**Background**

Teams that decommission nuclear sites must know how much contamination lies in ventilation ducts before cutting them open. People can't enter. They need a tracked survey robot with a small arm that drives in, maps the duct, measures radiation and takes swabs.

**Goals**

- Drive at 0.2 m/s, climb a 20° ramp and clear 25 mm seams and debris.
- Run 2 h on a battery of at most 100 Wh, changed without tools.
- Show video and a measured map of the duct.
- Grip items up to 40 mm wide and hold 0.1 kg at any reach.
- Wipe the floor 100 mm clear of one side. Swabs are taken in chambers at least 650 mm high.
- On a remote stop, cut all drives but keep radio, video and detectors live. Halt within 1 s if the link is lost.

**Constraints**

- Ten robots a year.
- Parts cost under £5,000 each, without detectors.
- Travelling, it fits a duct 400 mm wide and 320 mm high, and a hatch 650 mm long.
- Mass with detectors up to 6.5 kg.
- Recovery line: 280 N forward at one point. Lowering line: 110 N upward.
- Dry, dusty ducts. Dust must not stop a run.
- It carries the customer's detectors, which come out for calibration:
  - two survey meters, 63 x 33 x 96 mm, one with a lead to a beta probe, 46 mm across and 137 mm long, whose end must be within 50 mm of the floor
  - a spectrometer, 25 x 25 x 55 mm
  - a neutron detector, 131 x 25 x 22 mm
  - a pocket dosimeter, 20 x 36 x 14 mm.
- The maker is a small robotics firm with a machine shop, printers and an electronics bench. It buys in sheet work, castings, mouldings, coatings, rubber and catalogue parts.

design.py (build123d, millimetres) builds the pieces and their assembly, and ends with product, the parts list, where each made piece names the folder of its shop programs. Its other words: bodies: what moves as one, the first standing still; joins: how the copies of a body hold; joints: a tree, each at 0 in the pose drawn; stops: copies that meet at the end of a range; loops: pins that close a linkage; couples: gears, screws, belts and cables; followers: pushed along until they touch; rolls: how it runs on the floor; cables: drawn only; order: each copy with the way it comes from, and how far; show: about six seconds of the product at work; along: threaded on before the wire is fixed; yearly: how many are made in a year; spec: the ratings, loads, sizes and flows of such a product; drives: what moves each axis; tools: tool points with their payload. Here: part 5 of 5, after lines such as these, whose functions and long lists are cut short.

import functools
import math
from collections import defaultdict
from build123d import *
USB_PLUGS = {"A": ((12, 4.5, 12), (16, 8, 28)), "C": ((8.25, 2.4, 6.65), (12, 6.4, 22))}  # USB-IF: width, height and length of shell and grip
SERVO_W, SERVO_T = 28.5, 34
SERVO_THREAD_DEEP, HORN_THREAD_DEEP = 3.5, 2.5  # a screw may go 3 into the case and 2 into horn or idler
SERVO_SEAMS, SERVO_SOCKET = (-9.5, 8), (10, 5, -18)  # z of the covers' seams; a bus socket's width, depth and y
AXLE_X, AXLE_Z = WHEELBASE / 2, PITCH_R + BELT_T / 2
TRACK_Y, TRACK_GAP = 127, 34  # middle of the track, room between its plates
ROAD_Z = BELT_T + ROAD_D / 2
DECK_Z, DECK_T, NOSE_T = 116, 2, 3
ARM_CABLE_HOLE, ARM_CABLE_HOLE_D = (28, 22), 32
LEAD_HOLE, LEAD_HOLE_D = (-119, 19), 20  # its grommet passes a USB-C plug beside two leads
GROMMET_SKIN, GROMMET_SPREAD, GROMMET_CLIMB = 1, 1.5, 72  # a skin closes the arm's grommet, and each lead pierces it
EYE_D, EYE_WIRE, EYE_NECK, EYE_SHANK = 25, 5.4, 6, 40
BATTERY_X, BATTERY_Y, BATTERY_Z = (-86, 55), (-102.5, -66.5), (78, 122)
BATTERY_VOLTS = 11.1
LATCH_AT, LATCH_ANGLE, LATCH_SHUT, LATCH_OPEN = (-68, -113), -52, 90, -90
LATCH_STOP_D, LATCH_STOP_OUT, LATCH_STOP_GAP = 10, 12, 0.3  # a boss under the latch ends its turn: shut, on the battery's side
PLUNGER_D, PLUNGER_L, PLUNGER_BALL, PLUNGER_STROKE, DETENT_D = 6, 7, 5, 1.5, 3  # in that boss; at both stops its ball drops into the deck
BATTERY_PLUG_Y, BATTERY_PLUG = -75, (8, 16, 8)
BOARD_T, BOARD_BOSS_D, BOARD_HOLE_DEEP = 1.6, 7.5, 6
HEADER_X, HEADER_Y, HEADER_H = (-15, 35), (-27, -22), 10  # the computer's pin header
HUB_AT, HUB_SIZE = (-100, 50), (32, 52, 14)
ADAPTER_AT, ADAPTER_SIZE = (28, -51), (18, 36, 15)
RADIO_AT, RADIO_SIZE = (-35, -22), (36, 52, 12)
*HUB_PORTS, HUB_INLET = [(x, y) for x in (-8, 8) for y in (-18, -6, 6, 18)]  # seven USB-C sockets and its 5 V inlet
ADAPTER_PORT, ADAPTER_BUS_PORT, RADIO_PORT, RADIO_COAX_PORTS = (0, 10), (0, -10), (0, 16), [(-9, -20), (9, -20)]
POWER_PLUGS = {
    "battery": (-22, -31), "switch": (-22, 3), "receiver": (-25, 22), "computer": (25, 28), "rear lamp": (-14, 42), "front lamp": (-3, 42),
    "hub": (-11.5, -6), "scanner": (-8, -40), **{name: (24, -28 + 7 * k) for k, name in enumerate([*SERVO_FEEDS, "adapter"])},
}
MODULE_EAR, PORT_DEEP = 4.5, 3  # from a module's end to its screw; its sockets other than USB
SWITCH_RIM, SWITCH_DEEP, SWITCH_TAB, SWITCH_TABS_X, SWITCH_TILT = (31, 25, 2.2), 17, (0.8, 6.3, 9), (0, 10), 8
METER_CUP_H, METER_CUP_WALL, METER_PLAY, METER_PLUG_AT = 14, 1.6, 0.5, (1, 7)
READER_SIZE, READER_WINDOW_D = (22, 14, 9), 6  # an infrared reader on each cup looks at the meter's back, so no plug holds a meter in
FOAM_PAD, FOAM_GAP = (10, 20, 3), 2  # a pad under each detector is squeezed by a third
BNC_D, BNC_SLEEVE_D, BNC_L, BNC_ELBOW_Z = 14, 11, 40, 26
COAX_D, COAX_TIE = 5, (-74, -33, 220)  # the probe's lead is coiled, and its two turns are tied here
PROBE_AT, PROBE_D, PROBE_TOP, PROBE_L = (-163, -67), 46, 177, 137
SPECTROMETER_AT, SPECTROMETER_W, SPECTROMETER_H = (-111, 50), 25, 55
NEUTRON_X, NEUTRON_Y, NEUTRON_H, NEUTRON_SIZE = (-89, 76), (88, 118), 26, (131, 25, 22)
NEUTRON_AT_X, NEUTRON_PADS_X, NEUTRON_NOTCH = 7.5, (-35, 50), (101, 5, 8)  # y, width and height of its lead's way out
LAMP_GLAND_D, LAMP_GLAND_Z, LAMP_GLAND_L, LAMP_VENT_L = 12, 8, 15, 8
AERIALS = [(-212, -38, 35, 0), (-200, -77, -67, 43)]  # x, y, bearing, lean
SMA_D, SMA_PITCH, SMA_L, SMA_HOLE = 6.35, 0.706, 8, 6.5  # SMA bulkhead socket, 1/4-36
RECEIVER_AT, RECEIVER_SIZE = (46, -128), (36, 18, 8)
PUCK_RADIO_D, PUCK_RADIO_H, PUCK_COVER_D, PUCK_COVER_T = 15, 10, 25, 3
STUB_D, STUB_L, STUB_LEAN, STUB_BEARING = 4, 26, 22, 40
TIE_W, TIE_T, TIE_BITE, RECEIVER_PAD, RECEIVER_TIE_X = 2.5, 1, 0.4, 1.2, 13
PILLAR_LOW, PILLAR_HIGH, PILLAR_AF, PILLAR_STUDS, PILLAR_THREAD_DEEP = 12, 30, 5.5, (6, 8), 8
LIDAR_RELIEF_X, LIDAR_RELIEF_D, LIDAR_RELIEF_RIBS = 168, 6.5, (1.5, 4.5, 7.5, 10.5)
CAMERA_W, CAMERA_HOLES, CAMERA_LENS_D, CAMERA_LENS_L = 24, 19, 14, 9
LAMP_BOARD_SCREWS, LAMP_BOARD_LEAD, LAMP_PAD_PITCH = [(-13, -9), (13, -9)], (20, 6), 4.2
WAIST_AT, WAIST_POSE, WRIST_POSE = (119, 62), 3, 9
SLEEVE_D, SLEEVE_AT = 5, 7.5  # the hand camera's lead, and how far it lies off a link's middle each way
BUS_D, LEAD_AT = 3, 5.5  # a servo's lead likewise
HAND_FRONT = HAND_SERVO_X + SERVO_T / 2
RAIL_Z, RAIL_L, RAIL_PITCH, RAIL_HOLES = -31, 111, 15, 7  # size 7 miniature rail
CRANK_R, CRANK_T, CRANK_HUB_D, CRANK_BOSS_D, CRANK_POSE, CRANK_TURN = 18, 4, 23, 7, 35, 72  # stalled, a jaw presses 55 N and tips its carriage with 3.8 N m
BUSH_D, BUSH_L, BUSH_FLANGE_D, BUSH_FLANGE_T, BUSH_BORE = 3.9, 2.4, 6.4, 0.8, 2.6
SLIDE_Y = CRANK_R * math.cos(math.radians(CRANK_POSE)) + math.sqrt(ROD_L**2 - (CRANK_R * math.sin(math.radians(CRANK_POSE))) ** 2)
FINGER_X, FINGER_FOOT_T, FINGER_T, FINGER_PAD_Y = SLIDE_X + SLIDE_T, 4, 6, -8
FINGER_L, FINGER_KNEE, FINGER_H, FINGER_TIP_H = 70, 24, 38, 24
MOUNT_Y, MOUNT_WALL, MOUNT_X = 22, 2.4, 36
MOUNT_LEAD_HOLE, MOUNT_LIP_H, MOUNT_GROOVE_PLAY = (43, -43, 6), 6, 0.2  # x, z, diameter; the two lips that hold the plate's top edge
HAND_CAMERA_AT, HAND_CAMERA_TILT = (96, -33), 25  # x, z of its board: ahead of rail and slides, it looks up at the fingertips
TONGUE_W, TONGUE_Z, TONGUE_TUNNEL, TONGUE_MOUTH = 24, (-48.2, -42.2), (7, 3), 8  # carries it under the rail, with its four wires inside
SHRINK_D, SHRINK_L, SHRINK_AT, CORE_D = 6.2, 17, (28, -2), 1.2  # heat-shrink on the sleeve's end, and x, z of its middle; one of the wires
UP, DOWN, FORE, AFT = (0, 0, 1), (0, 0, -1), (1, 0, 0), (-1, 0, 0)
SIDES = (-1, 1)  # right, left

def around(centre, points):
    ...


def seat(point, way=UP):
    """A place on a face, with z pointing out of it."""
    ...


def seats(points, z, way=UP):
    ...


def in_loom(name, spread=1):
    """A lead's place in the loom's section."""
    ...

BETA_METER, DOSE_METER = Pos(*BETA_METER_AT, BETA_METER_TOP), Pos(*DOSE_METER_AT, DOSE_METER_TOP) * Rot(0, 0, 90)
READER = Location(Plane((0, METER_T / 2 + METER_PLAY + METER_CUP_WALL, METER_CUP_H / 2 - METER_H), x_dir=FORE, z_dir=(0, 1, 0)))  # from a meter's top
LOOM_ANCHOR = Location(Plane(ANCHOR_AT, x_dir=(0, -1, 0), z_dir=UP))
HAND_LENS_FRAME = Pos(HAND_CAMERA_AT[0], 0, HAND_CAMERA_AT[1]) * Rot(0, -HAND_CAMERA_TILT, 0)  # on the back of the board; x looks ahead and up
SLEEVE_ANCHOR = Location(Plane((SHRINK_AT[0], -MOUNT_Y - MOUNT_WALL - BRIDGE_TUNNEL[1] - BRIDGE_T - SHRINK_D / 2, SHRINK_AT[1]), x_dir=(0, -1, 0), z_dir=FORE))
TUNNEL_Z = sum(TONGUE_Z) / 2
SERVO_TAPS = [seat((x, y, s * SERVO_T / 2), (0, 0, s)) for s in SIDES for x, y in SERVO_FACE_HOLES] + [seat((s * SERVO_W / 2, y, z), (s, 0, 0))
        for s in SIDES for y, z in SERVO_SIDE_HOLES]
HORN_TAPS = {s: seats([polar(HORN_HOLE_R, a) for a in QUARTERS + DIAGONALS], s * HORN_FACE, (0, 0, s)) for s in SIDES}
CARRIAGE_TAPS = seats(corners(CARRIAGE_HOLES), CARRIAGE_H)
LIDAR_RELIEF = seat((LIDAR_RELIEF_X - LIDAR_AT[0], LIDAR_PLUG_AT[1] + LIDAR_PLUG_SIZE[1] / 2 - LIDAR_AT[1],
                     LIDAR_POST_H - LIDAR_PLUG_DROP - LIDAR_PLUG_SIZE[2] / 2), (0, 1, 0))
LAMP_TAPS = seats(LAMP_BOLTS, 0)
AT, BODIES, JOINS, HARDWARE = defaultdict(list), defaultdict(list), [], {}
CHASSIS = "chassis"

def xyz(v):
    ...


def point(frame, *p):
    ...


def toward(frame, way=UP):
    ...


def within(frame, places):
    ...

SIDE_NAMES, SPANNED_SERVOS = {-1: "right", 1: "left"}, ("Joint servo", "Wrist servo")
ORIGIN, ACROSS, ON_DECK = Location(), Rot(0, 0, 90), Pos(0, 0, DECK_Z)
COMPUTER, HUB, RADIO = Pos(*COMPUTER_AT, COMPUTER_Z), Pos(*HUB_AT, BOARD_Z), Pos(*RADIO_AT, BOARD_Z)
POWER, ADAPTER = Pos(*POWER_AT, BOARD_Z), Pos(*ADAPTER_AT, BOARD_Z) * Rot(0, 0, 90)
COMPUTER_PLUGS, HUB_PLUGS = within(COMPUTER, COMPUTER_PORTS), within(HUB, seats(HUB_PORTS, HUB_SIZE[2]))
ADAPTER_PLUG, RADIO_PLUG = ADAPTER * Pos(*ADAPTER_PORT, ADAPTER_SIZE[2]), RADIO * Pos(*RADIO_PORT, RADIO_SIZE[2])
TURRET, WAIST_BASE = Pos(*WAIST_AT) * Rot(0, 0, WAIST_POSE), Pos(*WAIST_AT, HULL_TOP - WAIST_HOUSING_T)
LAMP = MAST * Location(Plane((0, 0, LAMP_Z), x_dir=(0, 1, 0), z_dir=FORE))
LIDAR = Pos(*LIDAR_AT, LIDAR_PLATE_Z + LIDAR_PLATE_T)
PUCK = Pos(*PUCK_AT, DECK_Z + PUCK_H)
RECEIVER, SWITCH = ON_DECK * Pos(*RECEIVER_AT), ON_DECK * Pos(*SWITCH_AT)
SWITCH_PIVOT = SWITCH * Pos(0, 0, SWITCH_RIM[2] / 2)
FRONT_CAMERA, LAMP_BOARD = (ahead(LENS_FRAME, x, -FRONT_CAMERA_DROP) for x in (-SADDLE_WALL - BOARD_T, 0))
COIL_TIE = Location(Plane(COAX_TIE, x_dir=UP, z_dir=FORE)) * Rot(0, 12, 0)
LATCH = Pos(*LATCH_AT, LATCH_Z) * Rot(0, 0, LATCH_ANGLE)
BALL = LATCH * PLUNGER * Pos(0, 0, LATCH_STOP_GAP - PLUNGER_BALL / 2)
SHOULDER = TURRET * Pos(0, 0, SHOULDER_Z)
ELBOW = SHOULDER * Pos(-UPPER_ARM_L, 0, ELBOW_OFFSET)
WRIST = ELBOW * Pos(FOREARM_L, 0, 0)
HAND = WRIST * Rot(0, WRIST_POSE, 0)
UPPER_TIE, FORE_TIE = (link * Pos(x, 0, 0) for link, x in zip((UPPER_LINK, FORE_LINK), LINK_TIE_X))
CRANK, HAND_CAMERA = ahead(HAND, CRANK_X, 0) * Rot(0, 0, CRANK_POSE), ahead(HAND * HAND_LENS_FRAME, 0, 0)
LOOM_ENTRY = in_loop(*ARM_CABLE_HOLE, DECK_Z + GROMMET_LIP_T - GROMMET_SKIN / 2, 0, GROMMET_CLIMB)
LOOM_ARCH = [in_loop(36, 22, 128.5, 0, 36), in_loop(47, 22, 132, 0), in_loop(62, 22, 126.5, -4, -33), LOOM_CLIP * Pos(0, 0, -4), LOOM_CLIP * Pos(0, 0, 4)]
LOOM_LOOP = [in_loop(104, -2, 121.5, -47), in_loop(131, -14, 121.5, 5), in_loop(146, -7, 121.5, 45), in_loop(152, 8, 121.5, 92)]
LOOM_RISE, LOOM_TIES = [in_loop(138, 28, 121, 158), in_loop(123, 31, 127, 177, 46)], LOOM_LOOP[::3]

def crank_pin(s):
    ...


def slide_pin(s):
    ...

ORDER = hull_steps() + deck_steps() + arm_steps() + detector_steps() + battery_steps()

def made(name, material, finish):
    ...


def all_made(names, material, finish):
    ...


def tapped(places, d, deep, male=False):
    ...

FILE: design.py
def unit(title, parts):
    """The parts of one bought unit: material, finish, grams, and threads if it has any."""
    return {name: {"bought": title, **dict(zip(("material", "finish", "grams", "threads"), row))} for name, row in parts.items()}


def servo_unit(name, title, grams):
    idler = name in SPANNED_SERVOS
    case, horn = tapped(SERVO_TAPS[2 * idler:], 2.5, SERVO_THREAD_DEEP), tapped(HORN_TAPS[1] + (HORN_TAPS[-1] if idler else []), 2, HORN_THREAD_DEEP)
    return unit(title, {f"{name} case": ("PA6-GF30", "black plastic", grams - 8, case), f"{name} output": ("aluminium", "aluminium", 8, horn),
                        **({f"{name} screw": ("steel", "stainless steel", 0.25)} if idler else {})})


def pillar_unit(name, title, length, stud, grams):
    foot = tapped([seat((0, 0, 0))], 3, stud, True) if stud else tapped([seat((0, 0, 0), DOWN)], 3, PILLAR_THREAD_DEEP)
    return unit(title, {name: ("brass", "nickel", grams, tapped([seat((0, 0, length))], 3, PILLAR_THREAD_DEEP) + foot)})


ORANGE, BLUE, NAVY, BLACK, WHITE = "#f26a12 plastic", "#0f86b4 anodised", "#16307c plastic", "black plastic", "white plastic"
PIECES = {
    **all_made(["Deck", "Nose plate", "Waist plate"], "aluminium 5052-H32", "aluminium"),
    **all_made(["Inner plate", "Outer plate"], "aluminium 5052-H32", BLUE),
    **all_made(["Fork", "Foot bracket", "Hand plate"], "aluminium 5052-H32", "black anodised"),
    **made("Axle block", "aluminium 6061-T6", BLUE),
    **all_made(["Drive hub", "Idler hub", "Bearing housing", "Coupling hub", "Axle sleeve", "Bearing spacer", "Plate spacer", "Waist housing",
                "Turntable"], "aluminium 6061-T6", "aluminium"),
    **made("Crank", "aluminium 6061-T6", "black anodised"),
    **all_made(["Drive shaft", "Idler axle", "Road axle"], "stainless steel 303", "stainless steel"),
    **made("Rod bush", "brass C360", "brass"),
    **all_made(["Road wheel", "Gripper rod"], "acetal (POM)", BLACK),
    **all_made(["Scanner plate", "Lamp plate"], "acrylic", BLACK),
    **made("Puck cover", "acrylic", "clear"),
    **all_made(["Front hull", "Rear hull", "Left bumper", "Right bumper", "Rear bumper", "Detector tower", "Neutron cover", "Puck base"],
               "PETG", ORANGE),
    **all_made(["Beta cap", "Dose cap", "Spectrometer cap"], "PETG", WHITE),
    **made("Finger cover", "PA12", WHITE),
    **all_made(["Lamp mast", "Dosimeter cradle", "Camera mount", "Camera plate"], "PETG", NAVY),
    **all_made(["Probe clamp", "Probe strap", "Battery latch", "Arm rest"], "PETG", BLACK),
    **all_made(["Upper link", "Fore link", "Gripper frame", "Slide", "Finger", "Camera saddle", "Loom anchor"], "PA12", BLACK),
    **all_made(["Track wheel", "Coupling disc"], "PA12", "dark grey plastic"),
    **made("Power board", "FR4", "green plastic"),
    **made("Lamp board", "FR4", BLACK),
    **{name: {"bought": code, **({"finish": "stainless steel"} if "screw" in name else {})} for name, code in HARDWARE.items()},
    **servo_unit("Drive servo", "bus servo actuator X430, 11.1 V 2.1 A, 353:1, 3.8 N m", 82),
    **servo_unit("Joint servo", "bus servo actuator X430 with idler, 11.1 V 2.1 A, 353:1, 3.8 N m", 86),
    **servo_unit("Wrist servo", "bus servo actuator X430 with idler, 11.1 V 1.3 A, 258:1, 1.4 N m", 61),
    **servo_unit("Gripper servo", "bus servo actuator X430, 11.1 V 1.3 A, 258:1, 1.4 N m", 57),
    "Track belt": {"bought": "double-sided timing belt, L pitch, 76 teeth, 32 wide, with guide rib", "material": "rubber",
                   "finish": "black rubber", "grams": 85},
    **unit(f"profile rail and carriages miniature 7, long, {RAIL_L} long, 1.37 kN",
           {"Rail": ("bearing steel", "ground steel", 24.5), "Carriage": ("bearing steel", "ground steel", 15, tapped(CARRIAGE_TAPS, 2, 2.5))}),
    **unit("thin section bearing 25 x 41 x 8, four-point, 2.9 kN",
           {"Waist bearing outer": ("bearing steel", "ground steel", 21.9), "Waist bearing inner": ("bearing steel", "ground steel", 13.6)}),
    **unit("smooth ball plunger 6 x 7, 5.5 to 11.5 N",
           {"Plunger body": ("stainless steel 304", "stainless steel", 0.6), "Plunger ball": ("hardened steel", "hardened steel", 0.5)}),
    **unit("laser scanner RPLIDAR A1 with its motor, 5 V 2 W", {
        "Scanner base": ("ABS", BLACK, 92), "Scanner head": ("ABS", "#333336 plastic", 70),
        "Scanner post": ("brass", "nickel", 2, tapped([seat((0, 0, 0), DOWN)], 2.5, 7))}),
    **unit("survey meter for an external probe, in rubber boot, with BNC plug", {
        "Beta meter": ("ABS", BLACK, 125), "Beta meter boot": ("rubber", "#111c42 plastic", 35), "Beta meter plug": ("brass", "nickel", 14)}),
    **unit("gamma and X-ray dose rate meter, in rubber boot",
           {"Dose meter": ("ABS", BLACK, 125), "Dose meter boot": ("rubber", "#111c42 plastic", 35)}),
    **unit("beta probe, 46 across, with BNC elbow plug",
           {"Beta probe": ("aluminium", "#b8925a paint", 190), "Beta probe plug": ("brass", "nickel", 20)}),
    **unit("CZT gamma spectrometer on its USB lead, 5 V 0.25 W", {"Spectrometer": ("aluminium", "aluminium", 60)}),
    **unit("neutron detector on its USB lead, 5 V 0.3 W", {"Neutron detector": ("aluminium", "aluminium", 95)}),
    **unit("pocket dosimeter", {"Dosimeter": ("ABS", ORANGE, 14)}),
    **unit("lithium battery pack 3S 11.1 V 73 Wh, with protection and thermistor, and its plug",
           {"Battery": ("ABS", "#26262a plastic", 420), "Battery plug": ("PA6", "#1c50c8 plastic", 6)}),
    **unit("single-board computer, 5 V 5 W", {"Computer": ("FR4", "green plastic", 52)}),
    **unit("self-powered USB hub module, uplink and 6 ports, 5 V", {"USB hub": ("ABS", BLACK, 22)}),
    **unit("USB to TTL bus adapter, 5 V", {"Bus adapter": ("ABS", "grey plastic", 9)}),
    **unit("USB Wi-Fi radio module, two coaxial ports, 5 V 2 W", {"Radio": ("aluminium", "aluminium", 28)}),
    **unit("self-adhesive infrared reader on its USB lead, 5 V 0.1 W", {"Infrared reader": ("ABS", BLACK, 3)}),
    **unit("USB plug, USB-A, moulded on its lead, 2 A", {"USB-A plug": ("PVC", BLACK, 5)}),
    **unit("USB plug, USB-C, moulded on its lead, 3 A", {"USB-C plug": ("PVC", BLACK, 2.3)}),
    **unit("USB board camera with lens, 5 V 0.7 W", {"Camera": ("FR4", BLACK, 8)}),
    **unit("sealed LED lamp, 12 V 3 W, with glands",
           {"Rear lamp": ("aluminium", "black paint", 62, tapped(LAMP_TAPS, 3, 7)), "Rear lamp gland": ("aluminium", "#1394b4 paint", 4),
            "Rear lamp vent": ("aluminium", "#1394b4 paint", 2)}),
    **unit("blade aerial, dual band, on an SMA bulkhead socket",
           {"Aerial foot": ("ABS", BLACK, 9, tapped([seat((0, 0, 0))], SMA_D, SMA_L, True)), "Aerial blade": ("ABS", BLACK, 10)}),
    **unit("SMA nut 1/4-36", {"SMA nut": ("brass", "brass", 0.5, tapped([seat((0, 0, 2))], SMA_D, 2))}),
    **unit("reset radio receiver, 12 V, one latching and one momentary output, in shrink sleeve on an adhesive pad",
           {"Reset receiver": ("PVC", "#e6e4da plastic", 8)}),
    **unit("backup radio module, 5 V 0.4 W",
           {"Backup radio": ("ABS", BLACK, 4, tapped([seat((0, 0, PUCK_RADIO_H + PUCK_COVER_T + 5))], STUB_D, 5, True))}),
    **unit("stub aerial", {"Stub aerial": ("TPU", BLACK, 2, tapped([seat((0, 0, 0), DOWN)], STUB_D, 5))}),
    **unit("main switch, snap-in rocker, one pole, 16 A", {"Switch housing": ("pa66", BLACK, 9.4), "Switch rocker": ("pa66", BLACK, 3.1)}),
    **unit("bent eye bolt M6 x 40, zinc-plated", {"Lift eye": ("steel", "zinc steel", 20, tapped([seat((0, 0, 0))], 6, EYE_SHANK, True))}),
    **unit("large or penny washer ISO7093 M6, 18 x 1.6, zinc steel", {"Large washer": ("steel", "zinc steel", 2.8)}),
    **unit("forged collar eye bolt M6 x 40, zinc-plated", {"Tow eye": ("steel", "zinc steel", 22, tapped([seat((0, 0, 0))], 6, EYE_SHANK, True))}),
    **unit("self-adhesive EPDM foam pad 10 x 20 x 3", {"Foam pad": ("foam", "black rubber", 0.1)}),
    **unit("self-adhesive firm neoprene sponge pad 40 x 16 x 8", {"Grip pad": ("foam", "black rubber", 1)}),
    **pillar_unit("Short pillar", "nickel-plated pillar M3 x 12 with stud", PILLAR_LOW, PILLAR_STUDS[0], 2.7),
    **pillar_unit("Long stud pillar", "nickel-plated pillar M3 x 30 with stud", PILLAR_HIGH, PILLAR_STUDS[1], 6.8),
    **pillar_unit("Long pillar", "nickel-plated pillar M3 x 30, tapped at both ends", PILLAR_HIGH, 0, 5.9),
    "Wave spring": {"bought": "wave spring washer 4.3 x 8 x 0.2, 40 N at 0.8 high", "material": "stainless spring steel 301",
                    "finish": "stainless steel", "grams": 0.06, "flexible": True},
    **unit(f"split rubber grommet with a skin to pierce, for a {ARM_CABLE_HOLE_D} hole in {DECK_T} sheet", {"Large grommet": ("rubber", "black rubber", 4)}),
    **unit(f"rubber grommet for a {LEAD_HOLE_D} hole in {DECK_T} sheet", {"Small grommet": ("rubber", "black rubber", 2)}),
    **unit("self-adhesive cable tie mount 12 x 12", {"Tie mount": ("pa66", WHITE, 0.4)}),
    **{name: {"bought": "cable tie 2.5 x 100, nylon, 80 N", "material": "pa66", "finish": finish, "grams": 0.3, "flexible": True}
       for name, finish in (("Link tie", BLACK), ("Coil tie", BLACK), ("Loom tie", BLACK), ("Receiver tie", "#2a62b8 plastic"))},
    **{name: {"bought": "cable tie 3.6 x 140, nylon, 180 N", "material": "pa66", "finish": BLACK, "grams": 0.7, "flexible": True}
       for name in ("Anchor tie", "Sleeve tie")},
    "Loom clip": {"bought": "nylon P-clip 8 mm, 10 wide, M4, black", "material": "pa6", "finish": BLACK, "grams": 0.75, "flexible": True},
    **unit(f"adhesive-lined heat-shrink tube 9 to 3, {SHRINK_L} long", {"Heat shrink": ("rubber", "black rubber", 0.2)}),
}


def hinge(name, on, moves, frame, axis=(0, 1, 0), **more):
    return {"name": name, "type": "hinge", "on": on, "moves": moves, "at": point(frame, 0, 0, 0), "axis": toward(frame, axis), **more}


def nth(name, s, per_side=1, k=1):
    """The k-th copy on the right or on the left."""
    return f"{name}-{(s > 0) * per_side + k}"


def drive(joint, name, copy, stall, speed):
    return {"joint": joint, "by": [f"{name} case-{copy}", f"{name} output-{copy}"], "rated": round(stall / 3, 2), "peak": stall,
            "speed": speed, "brake": False}


LARGE_SERVO, SMALL_SERVO = (3.8, 258), (1.4, 342)  # stall torque and free speed at the battery's voltage
WHEELS = {"sprocket": (AXLE_X, AXLE_Z), "idler": (-AXLE_X, AXLE_Z), "road wheel": (0, ROAD_Z)}
JOINTS = [
    *[hinge(f"{side} {wheel}", CHASSIS, f"{side} {wheel}", Pos(x, s * TRACK_Y, z)) for s, side in SIDE_NAMES.items()
      for wheel, (x, z) in WHEELS.items()],
    hinge("waist", CHASSIS, "turret", SHOULDER, UP, range=[-150 - WAIST_POSE, 150 - WAIST_POSE], after={"elbow": 110, "shoulder": 90}),
    hinge("shoulder", "turret", "upper arm", SHOULDER, range=[0, 180], after={"elbow": 170, "waist": 50}),
    hinge("elbow", "upper arm", "forearm", ELBOW, (0, -1, 0), range=[0, 210], after={"waist": -30}),
    hinge("wrist", "forearm", "hand", WRIST, range=[-100 - WRIST_POSE, 100 - WRIST_POSE], after={"elbow": 90}),
    # The pads close from 47 apart until they press on each other
    hinge("gripper", "hand", "crank", CRANK, UP, range=[0, CRANK_TURN]),
    *[hinge(f"{side} rod", "crank", f"{side} rod", crank_pin(s), UP) for s, side in SIDE_NAMES.items()],
    *[{"name": f"{side} jaw", "type": "slide", "on": "hand", "moves": f"{side} jaw", "at": point(HAND, HAND_FRONT, s * SLIDE_Y, RAIL_Z),
       "axis": toward(HAND, (0, -s, 0)), "range": [0, 24.2]}
      for s, side in SIDE_NAMES.items()],
    hinge("scanner", CHASSIS, "scanner head", LIDAR, UP),
    hinge("latch", CHASSIS, "latch", LATCH, UP, range=[LATCH_OPEN - LATCH_ANGLE, LATCH_SHUT - LATCH_ANGLE], holds_by=["Wave spring-1", "Washer M4-3"]),
    {"name": "detent", "type": "slide", "on": "latch", "moves": "detent ball", "at": point(BALL, 0, 0, 0), "axis": DOWN,
     "range": [-LATCH_STOP_GAP, PLUNGER_STROKE - LATCH_STOP_GAP]},
    hinge("main switch", CHASSIS, "rocker", SWITCH_PIVOT, (0, -1, 0), range=[0, 2 * SWITCH_TILT], holds_by=["Switch housing-1", "Switch rocker-1"]),
]


def cable(d, finish, *runs):
    """Each run is a body, a frame and the points on it. The cable stands on a seat at each end, and passes a seat along its z and a point along its chords."""
    nodes = [(body, p, p.position if isinstance(p, Location) else Vector(point(frame, *p))) for body, frame, *points in runs for p in points]
    chords = [(b[2] - a[2]).normalized() for a, b in zip(nodes, nodes[1:])]
    ways = [toward(p) if isinstance(p, Location) else (chords[k - 1] + chords[k]).normalized() for k, (_, p, _) in enumerate(nodes[:-1])]
    return {"d": d, "finish": finish, "through": [[body, xyz(at), xyz(way)] for (body, _, at), way in zip(nodes, [*ways, toward(nodes[-1][1], DOWN)])]}


def fixed(*points):
    return CHASSIS, ORIGIN, *points

def wires(d, finishes, starts, points, ends):
    """Single wires that lie side by side, from left to right."""
    path = [starts[0].position, *map(Vector, points), ends[0].position]
    rights = [(b - a).cross(Vector(UP)).normalized() * 1.25 * d for a, b in zip(path, path[2:])]
    return [cable(d, finish, fixed(start, *[p + right * (k - (len(finishes) - 1) / 2) for p, right in zip(path[1:], rights)], end))
            for k, (finish, start, end) in enumerate(zip(finishes, starts, ends))]


def row(place, pitch, count=2):
    return [place * Pos(Vector(pitch) * (k - (count - 1) / 2)) for k in range(count)]


def outlet(name):
    return POWER * Pos(*POWER_PLUGS[name], BOARD_T + 1)


def port(module, size, at):
    return module * Pos(*at, size[2] - PORT_DEEP)


def header(x):
    return COMPUTER * Pos(x, sum(HEADER_Y) / 2, HEADER_H)


def usb(plug, kind="C"):
    return plug * Pos(0, 0, USB_PLUGS[kind][1][2])


def bus(servo, copy, s, back=0):
    """A servo's socket is a notch in its side and its back, so the lead may lean toward the back."""
    depth, y = SERVO_SOCKET[1:]
    return AT[f"{servo} case"][copy - 1] * seat((s * (SERVO_W - depth) / 2, y, 3 - SERVO_T / 2), (s, 0, -back))


def tied(tie, left, up, off=LEAD_AT):
    """In a corner of a link, under its tie."""
    return tie * seat((0, left * off, up * off), FORE)


def across_waist(name, *below):
    """From under the deck through grommet, clip and loop to the turret's anchor."""
    on_deck, on_turret = ([place * in_loom(name) for place in places] for places in (LOOM_ARCH + LOOM_LOOP, [*LOOM_RISE, TURRET * LOOM_ANCHOR]))
    return fixed(*below, LOOM_ENTRY * in_loom(name, GROMMET_SPREAD), *on_deck), ("turret", ORIGIN, *on_turret)


def camera_core(finish, k):
    """Out of the sleeve, down the mount's cheek, through its hole and along the tunnel."""
    (x, z, _), aside = MOUNT_LEAD_HOLE, k * (CORE_D + 0.1)
    seated = [seat((x + aside, -MOUNT_Y - MOUNT_WALL / 2, z), (0, 1, 0)), seat((x + 2 + aside, -TONGUE_W / 2, TUNNEL_Z), (1, 2, 0)),
              *[seat((along, -aside, TUNNEL_Z), FORE) for along in (HAND_FRONT, HAND_CAMERA_AT[0] - 2)],
              HAND_LENS_FRAME * seat((0, -aside, 1 - CAMERA_W / 2), AFT)]
    return cable(CORE_D, finish, ("hand", HAND, SLEEVE_END * Pos(0, -aside * 0.9, 0), (44 + aside, -31, -7 + aside), (47 + aside, -31, -22),
                                  (44 + aside, -31, -37), *within(HAND, seated)))


def reader(meter, s):
    return meter * READER * seat((s * READER_SIZE[0] / 2, 0, READER_SIZE[2] / 2), (s, 0, 0))


def aerial(k):
    return seat((*AERIALS[k][:2], DECK_Z - SMA_L), DOWN)


RUBBER, RED, PURPLE, GREY, TAN = "black rubber", "#c8201c plastic", "#6a3a9c plastic", "grey plastic", "#b08850 plastic"
BATTERY_LEAD = Location(Plane((BATTERY_X[0] - BATTERY_PLUG[0], BATTERY_PLUG_Y, BATTERY_Z[1] - BATTERY_PLUG[2] / 2), x_dir=(0, 1, 0), z_dir=AFT))
SWITCH_TABS = within(SWITCH, seats([(x, 0) for x in SWITCH_TABS_X], -SWITCH_DEEP - SWITCH_TAB[2], DOWN))
LAMP_LEAD = LAMP * Pos(0, -LAMP_GLAND_Z, LAMP_GLAND_L - 3)
LAMP_PADS = within(LAMP_BOARD, seats(around(LAMP_BOARD_LEAD, [(0, s * LAMP_PAD_PITCH / 2) for s in (1, -1)]), 0, DOWN))
CAMERA_LEAD, PUCK_LEAD = FRONT_CAMERA * seat((5, 6, 0), DOWN), PUCK * Rot(0, 0, 130) * seat((PUCK_RADIO_D / 2, 0, 4), FORE)
RECEIVER_LEAD = RECEIVER * Location(Plane((RECEIVER_SIZE[0] / 2, 0, RECEIVER_PAD + RECEIVER_SIZE[2] / 2), x_dir=UP, z_dir=FORE))
SCANNER_LEAD = LIDAR * LIDAR_RELIEF * Pos(0, 0, LIDAR_RELIEF_RIBS[-1] + 1)
SPECTROMETER_LEAD = ON_DECK * Pos(*SPECTROMETER_AT) * seat((-SPECTROMETER_W / 2, 0, 20), AFT)
NEUTRON_LEAD = ON_DECK * seat((NEUTRON_AT_X - NEUTRON_SIZE[0] / 2, sum(NEUTRON_Y) / 2, FOAM_GAP + NEUTRON_SIZE[2] / 2), AFT)
PROBE_LEAD, METER_LEAD = Pos(*PROBE_AT, PROBE_TOP) * seat((BNC_D, 0, BNC_ELBOW_Z), FORE), BETA_METER * Pos(*METER_PLUG_AT, BNC_L)
COIL_TURNS, SLEEVE_END = [point(COIL_TIE, s * COAX_D / 2, 0, 0) for s in SIDES], HAND * SLEEVE_ANCHOR * Pos(0, 0, SHRINK_L / 2)
CAMERA_CORES = {"#e6c21e plastic": -1.5, RED: -0.5, "green plastic": 0.5, WHITE: 1.5}  # 5 V, ground, D+ and D-, and their places in the row
CABLES = [
    # Supply: the leads to computer, hub and rear lamp are each one round cable
    *wires(3, (RED, RUBBER), row(BATTERY_LEAD, (4, 0)), [(-112, -70, 93), (-99, -60, 72), (-58, -56, 66), (-13, -45, 76), (7, -16, 78), (8, 11, 67)],
           row(outlet("battery"), (0, -5))),
    *wires(2.5, (RED, RED), row(outlet("switch"), (0, -5)), [(7, 47, 72), (1, 30, 88), (-35, 0, 88), (-62, 9, 67), (-70, 58, 45), (-83, 79, 48),
           (-93, 84, 56), (-102, 83, 68)], SWITCH_TABS),
    cable(3, RED, fixed(outlet("computer"), (54, 70, 68), (67, 23, 91), (87, -25, 85), header(-8))),
    cable(1.4, RED, fixed(outlet("scanner"), (21, 8, 52), (25, -3, 57), COMPUTER_PLUGS[0] * Pos(5, 0, USB_PLUGS["A"][1][2] - 7))),  # to the scanner's 5 V core
    cable(2.5, RED, fixed(outlet("hub"), (10, 39, 65), (-10, 27, 75), (-41, 19, 81), (-76, 30, 95), (-94, 54, 88), (-93, 66, 69),
          port(HUB, HUB_SIZE, HUB_INLET))),
    cable(2.5, RUBBER, fixed(outlet("rear lamp"), (20, 87, 70), (26, 48, 93), (-14, 13, 88), (-52, 15, 101), (-72, 37, 95), (-100, 36, 91), (-115, 26, 102),
          (-124, 15, 119), (-133, 6, 135), (-141, 1, 156), (-148, 0, 175), LAMP_LEAD)),
    *wires(1.4, (RUBBER, RED), row(outlet("front lamp"), (-2, 0)), [(38, 86, 67), (77, 50, 82), (117, -3, 99), (154, -8, 104), (175, -6, 106), (191, -2, 106),
           (207, 5, 106), (226, 14, 108), (240, 18, 106)], LAMP_PADS),
    *wires(1.5, (ORANGE, PURPLE, PURPLE, PURPLE), row(RECEIVER_LEAD, (0, 2), 4), [(74, -126, 123), (86, -122, 121), (113, -116, 118), (135, -108, 118),
           (142, -90, 118), (142, -45, 119), (141, -25, 117), (134, -8, 109), (103, 20, 90), (89, 56, 88), (52, 99, 98), (12, 90, 85)],
           row(outlet("receiver"), (0, 2), 4)),
    cable(0.8, RUBBER, fixed(RECEIVER * seat((-RECEIVER_SIZE[0] / 2, 4, 6), AFT), (20, -116, 120), (5, -108, 119), seat((-8, -107, 118), FORE))),  # its aerial
    # Servo bus: the arm's leads are held by the clip on the deck and the anchor on the turret. Three 0.34 mm2 wires are one round cable
    cable(2, RUBBER, fixed(outlet("adapter"), (55, 59, 67), (57, 24, 84), (48, -26, 84), (41, -45, 71), port(ADAPTER, ADAPTER_SIZE, ADAPTER_BUS_PORT))),
    cable(BUS_D, RUBBER, fixed(outlet("right track"), (59, 16, 72), (72, -15, 89), (80, -39, 81), bus("Drive servo", 1, -1))),
    cable(BUS_D, RUBBER, fixed(outlet("left track"), (54, 56, 81), (69, 48, 85), bus("Drive servo", 2, 1))),
    cable(BUS_D, RUBBER, fixed(outlet("waist"), (56, 57, 59), (74, 81, 84), (81, 81, 99), (82, 67, 108), (77, 43, 95), (85, 39, 79),
          bus("Drive servo", 3, -1))),
    cable(BUS_D, RUBBER, *across_waist("shoulder", outlet("shoulder"), (62, 52, 73), (68, 77, 98), (46, 92, 105), (14, 68, 100), (9, 40, 96),
          (17, 23, 97), (27, 19, 106)),
          ("turret", SHOULDER, (-12, -31, -3), (-26, -38, -3), (-34, -35, -13), (-31, -26, -21), bus("Joint servo", 1, 1, 1))),
    cable(BUS_D, RUBBER, *across_waist("elbow", outlet("elbow"), (63, 40, 78), (61, 64, 100), (39, 83, 101), (10, 62, 94), (5, 38, 99), (14, 22, 104)),
          ("upper arm", SHOULDER, (-2, -28, 3), (-19, -26, 10), (-46, -18, 5), (-67, -11, 7), tied(UPPER_TIE, 1, 1), (-97, -11, 7), (-98, -35, 11),
           (-105, -42, 8), (-114, -41, 5), (-120, -33, 5), bus("Joint servo", 2, -1, 4))),
    cable(BUS_D, RUBBER, *across_waist("wrist", outlet("wrist"), (64, 36, 78), (69, 61, 95), (49, 82, 95), (16, 68, 90), (7, 40, 88),
          (11, 19, 89), (22, 15, 104)),
          ("upper arm", SHOULDER, (-6, -27, 1), (-22, -27, 5), (-40, -22, -11), (-55, -3, -18), (-70, 7, -11), tied(UPPER_TIE, -1, -1), (-106, 5, -14),
           (-125, -21, -14), (-131, -26, 14)),
          ("forearm", ELBOW, (11, -25, -2), (28, -25, 2), (43, -8, 6), tied(FORE_TIE, -1, 1), (64, -11, 7), (76, -24, 6), (94, -27, 13),
           bus("Wrist servo", 1, 1, 2))),
    cable(BUS_D, RUBBER, ("forearm", WRIST, bus("Wrist servo", 1, -1, 2), (-11, -28, -12)),
          ("hand", HAND, (9, -28, -3), (22, -28, 7), (32, -22, 15), bus("Gripper servo", 1, 1))),
    # Data
    cable(3.5, RUBBER, fixed(SCANNER_LEAD, (167, -78, 169), (161, -52, 165), (152, -32, 144), (146, -23, 116), (127, -28, 92), (66, -57, 87), (10, -54, 83),
          (0, -27, 68), usb(COMPUTER_PLUGS[0], "A"))),
    cable(3.5, PURPLE, fixed(CAMERA_LEAD, (229, 9, 109), (212, 7, 110), (196, -3, 110), (178, -15, 111), (162, -17, 115), (144, -17, 112), (111, -24, 103),
          (50, -44, 95), (15, -35, 84), (12, -20, 74), usb(COMPUTER_PLUGS[1], "A"))),
    cable(3.5, GREY, fixed(usb(COMPUTER_PLUGS[2], "A"), (-7, 7, 66), (-43, 12, 82), (-72, 32, 99), (-87, 49, 94), usb(HUB_PLUGS[6]))),
    cable(2.5, RUBBER, fixed(PUCK_LEAD, (160, -37, 128), (154, -26, 120), (145, -20, 108), (123, -28, 87), (94, -66, 84), (108, -82, 98), (129, -67, 101),
          (130, -42, 81), header(28))),
    cable(3, RUBBER, fixed(SPECTROMETER_LEAD, (-135, 42, 136), (-131, 24, 131), (-120, 17, 118), (-112, 22, 91), (-125, 56, 73), (-131, 71, 94),
          (-123, 58, 109), (-112, 39, 100), usb(HUB_PLUGS[0]))),
    cable(3, RUBBER, fixed(NEUTRON_LEAD, (-80, 102, 124), (-93, 100, 121), (-109, 95, 122), (-123, 83, 125), (-130, 52, 130), (-126, 35, 127),
          (-119, 24, 119), (-102, 10, 100), (-74, 9, 95), (-66, 28, 105), (-88, 46, 106), usb(HUB_PLUGS[1]))),
    cable(2.5, GREY, fixed(reader(BETA_METER, -1), (-120, 9, 80), (-123, 30, 94), (-113, 50, 92), usb(HUB_PLUGS[2]))),
    cable(2.5, GREY, fixed(reader(DOSE_METER, 1), (-69, 82, 66), (-82, 85, 89), (-100, 74, 93), usb(HUB_PLUGS[3]))),
    cable(3, GREY, fixed(usb(RADIO_PLUG), (-46, -1, 98), (-80, 23, 100), usb(HUB_PLUGS[4]))),
    cable(3, GREY, fixed(usb(ADAPTER_PLUG), (10, -48, 92), (-15, -36, 98), (-47, -11, 102), (-75, 18, 107), (-90, 39, 96), usb(HUB_PLUGS[5]))),
    cable(SLEEVE_D, "#1c1c1e plastic", *across_waist("camera", usb(COMPUTER_PLUGS[3], "A"), (6, 7, 84), (16, 3, 108), (52, -6, 104), (74, 3, 87),
          (65, 24, 72), (34, 27, 76), (23, 25, 97)),
          ("upper arm", SHOULDER, (-9, -34, -1), (-24, -35, 5), (-50, -27, -5), (-71, -11, -7), tied(UPPER_TIE, 1, -1, SLEEVE_AT), (-99, -8, -11),
           (-119, -17, -30), (-133, -29, -28), (-138, -37, -12)),
          ("forearm", ELBOW, (0, -36, -23), (9, -30, -17), (25, -15, -18), (33, -10, -15), tied(FORE_TIE, -1, -1, SLEEVE_AT), (71, -13, -13), (88, -29, -19),
           (106, -37, -14)),
          ("hand", HAND, (3, -35, -6), SLEEVE_END * Pos(0, 0, -SHRINK_L), SLEEVE_END * Rot(180, 0, 0))),
    *[camera_core(finish, k) for finish, k in CAMERA_CORES.items()],
    # Aerials and probe
    cable(2, TAN, fixed(aerial(0), (-202, -38, 91), (-159, -41, 91), (-137, -43, 92), (-122, -44, 89), (-99, -50, 75), (-76, -59, 75), (-42, -56, 111),
          (-29, -32, 95), port(RADIO, RADIO_SIZE, RADIO_COAX_PORTS[0]))),
    cable(2, TAN, fixed(aerial(1), (-200, -71, 93), (-196, -47, 82), (-173, -31, 91), (-135, -46, 93), (-118, -58, 53), (-95, -54, 46), (-61, -43, 96),
          (-36, -44, 98), (-23, -45, 75), port(RADIO, RADIO_SIZE, RADIO_COAX_PORTS[1]))),
    cable(COAX_D, RUBBER, fixed(PROBE_LEAD, (-135, -64, 206), (-100, -43, 216), COIL_TURNS[1], (-45, -34, 228), (-18, -35, 215), (-11, -36, 194),
          (-22, -39, 168), (-48, -44, 150), (-88, -46, 136), (-123, -45, 148), (-132, -41, 172), (-120, -35, 196), (-99, -33, 211), COIL_TURNS[0],
          (-52, -30, 217), (-34, -28, 204), (-26, -30, 185), (-38, -36, 163), (-60, -44, 158), (-76, -45, 173), (-76, -53, 202), (-80, -44, 225),
          (-86, -29, 229), (-91, -17, 220), METER_LEAD)),
]

SURVEY = [  # seconds; travel, waist, shoulder, elbow, wrist, gripper, scanner: drives up, unfolds, closes on a swab, wipes the floor, lifts and backs off
    (1.2, 200, 0, 0, 0, 0, 0, 720),
    (0.8, 200, 0, 20, 100, -20, 0, 1200),
    (1, 200, 60, 95, 95, 35, CRANK_TURN, 1800),
    (1, 200, 60, 130, 90, 30, CRANK_TURN, 2400),
    (0.8, 200, 100, 130, 90, 30, CRANK_TURN, 2880),
    (1.2, 100, -30, 80, 100, -45, CRANK_TURN, 3600),
]

product = {
    "name": "Tracked survey robot",
    "yearly": 10,
    "pieces": PIECES,
    "bodies": dict(BODIES),
    "joins": JOINS,  # the lift eye and every screw that has no locknut, set and tension screws too, are set with a threadlocker that is safe on plastics
    "joints": JOINTS,
    "loops": [{"between": [f"{side} rod", f"{side} jaw"], "at": point(slide_pin(s), 0, 0, BUSH_L / 2), "axis": toward(HAND, FORE)}
              for s, side in SIDE_NAMES.items()],
    "stops": [{"joint": "latch", "at": end - LATCH_ANGLE, "between": ["Battery latch-1", stop]}
              for end, stop in ((LATCH_OPEN, "Cap screw M3x5-1"), (LATCH_SHUT, "Battery-1"))],
    "followers": [{"joint": "detent", "between": ["Plunger ball-1", "Deck-1"], "toward": 1}],
    "couples": [
        {"follows": f"{side} {wheel}", "drive": f"{side} sprocket", "between": [follower, nth("Track wheel", s, 2)], "belt": nth("Track belt", s)}
        for s, side in SIDE_NAMES.items() for wheel, follower in (("idler", nth("Track wheel", s, 2, 2)), ("road wheel", nth("Road wheel", s)))
    ],
    "rolls": {"along": FORE, "wheels": [[f"{side} sprocket", nth("Track wheel", s, 2)] for s, side in SIDE_NAMES.items()]},
    # Rated torque is a third of stall. With its payload the shoulder holds 1.1 N m in a wipe, and 1.65 for a moment at full stretch; the arm parks on its rest
    "drives": [
        drive("right sprocket", "Drive servo", 1, *LARGE_SERVO), drive("left sprocket", "Drive servo", 2, *LARGE_SERVO),
        drive("waist", "Drive servo", 3, *LARGE_SERVO),
        drive("shoulder", "Joint servo", 1, *LARGE_SERVO), drive("elbow", "Joint servo", 2, *LARGE_SERVO),
        drive("wrist", "Wrist servo", 1, *SMALL_SERVO), drive("gripper", "Gripper servo", 1, *SMALL_SERVO),
        {"joint": "scanner", "by": ["Scanner base-1", "Scanner head-1"], "rated": 0.01, "peak": 0.03, "speed": 1980, "brake": False},
    ],
    "tools": [{"on": "Gripper frame-1", "at": point(HAND, FINGER_X + FINGER_L - 10, 0, 0), "payload_kg": 0.1}],
    # Rails, all from the power board
    #   Battery, 11.1 V, 15 A: pack -> red and black pair -> J1 -> 15 A fuse -> J2 -> red pair -> main switch on the deck -> VON, for the rails below.
    #   Servo bus, 11.1 V, 13.1 A with all servos stalled, or 12.2 with waist, shoulder and elbow limited to 1.8 A each, and the only rail behind the normally open contact of the 16 A relay: six outlets, each with its
    #     own 3 A fuse, 3 A JST EH plugs and 0.34 mm2 lead. J11 right track and J16 left track take 2.1 A each; J13 elbow, J14 shoulder and J15 waist take 1.8 A each, as limited;
    #     J12 takes 2.6 A for the wrist, and for the gripper that is chained to it.
    #   5 V, 3 A from the step-down U1, behind a 3 A fuse: J5 -> red lead -> computer, cameras and backup radio (1.4 A); J6 -> red lead -> hub and
    #     what is on it (0.6 A); Q3 -> J9 -> red wire -> the scanner's 5 V core, which is cut free of its USB plug's contact (0.4 A).
    #   Lamps, 11.1 V, 0.4 A behind a 1 A fuse: switched by Q2 from the computer; J7 to the rear lamp, J8 to the lamp board.
    #   Receiver, 11.1 V, 50 mA behind a 0.5 A fuse: J3 and the orange and purple wires carry supply, ground, reset and run.
    # Motors: each of the seven servos holds its own driver and magnetic encoder, and has no brake. Its three-wire lead carries supply and data, and the
    #   computer speaks to the bus through the adapter and J4. The scanner drives its own motor from J9.
    # Stop: the main switch cuts everything. The receiver's latching output holds the relay and Q3 on; a stop from afar, a broken wire or a blown fuse drops both,
    #   and cuts servos and scanner while computer, radios, cameras and lamps stay on. A fade of the receiver's signal changes nothing. With no command by Wi-Fi or
    #   backup radio for 0.5 s, the servos' bus watchdog halts the tracks and holds the arm. The momentary output switches U1 off, to restart the computer.
    # Sensors: scanner, front camera (purple lead) and hand camera (sleeved four-core lead) go to the computer by USB, and the backup radio to its pin header.
    #   Spectrometer, neutron detector, the infrared readers of both meters, the Wi-Fi radio and the bus adapter take supply and data from the hub.
    #   The beta probe goes to its meter by the coiled coaxial lead; meters and dosimeter have their own cells. Two thin coaxial leads join radio and aerials.
    "cables": CABLES,
    "order": ORDER,
    "show": [
        {"move": {"latch": LATCH_SHUT - LATCH_ANGLE}, "seconds": 0.4}, {"light": True, "seconds": 0.2},
        *[{"move": dict(zip(("roll", "waist", "shoulder", "elbow", "wrist", "gripper", "scanner"), pose)), "seconds": seconds}
          for seconds, *pose in SURVEY],
    ],
    "spec": {
        "grams": 5500,
        "size": [585, 330, 277], "volts": BATTERY_VOLTS, "watts": 30, "run_hours": 2,
        # The winch pulls with five times its weight; it is lowered on a line
        "loads": [{"on": "Tow eye-1", "newtons": 280, "way": FORE}, {"on": "Lift eye-1", "newtons": 110, "way": UP}],
    },
}
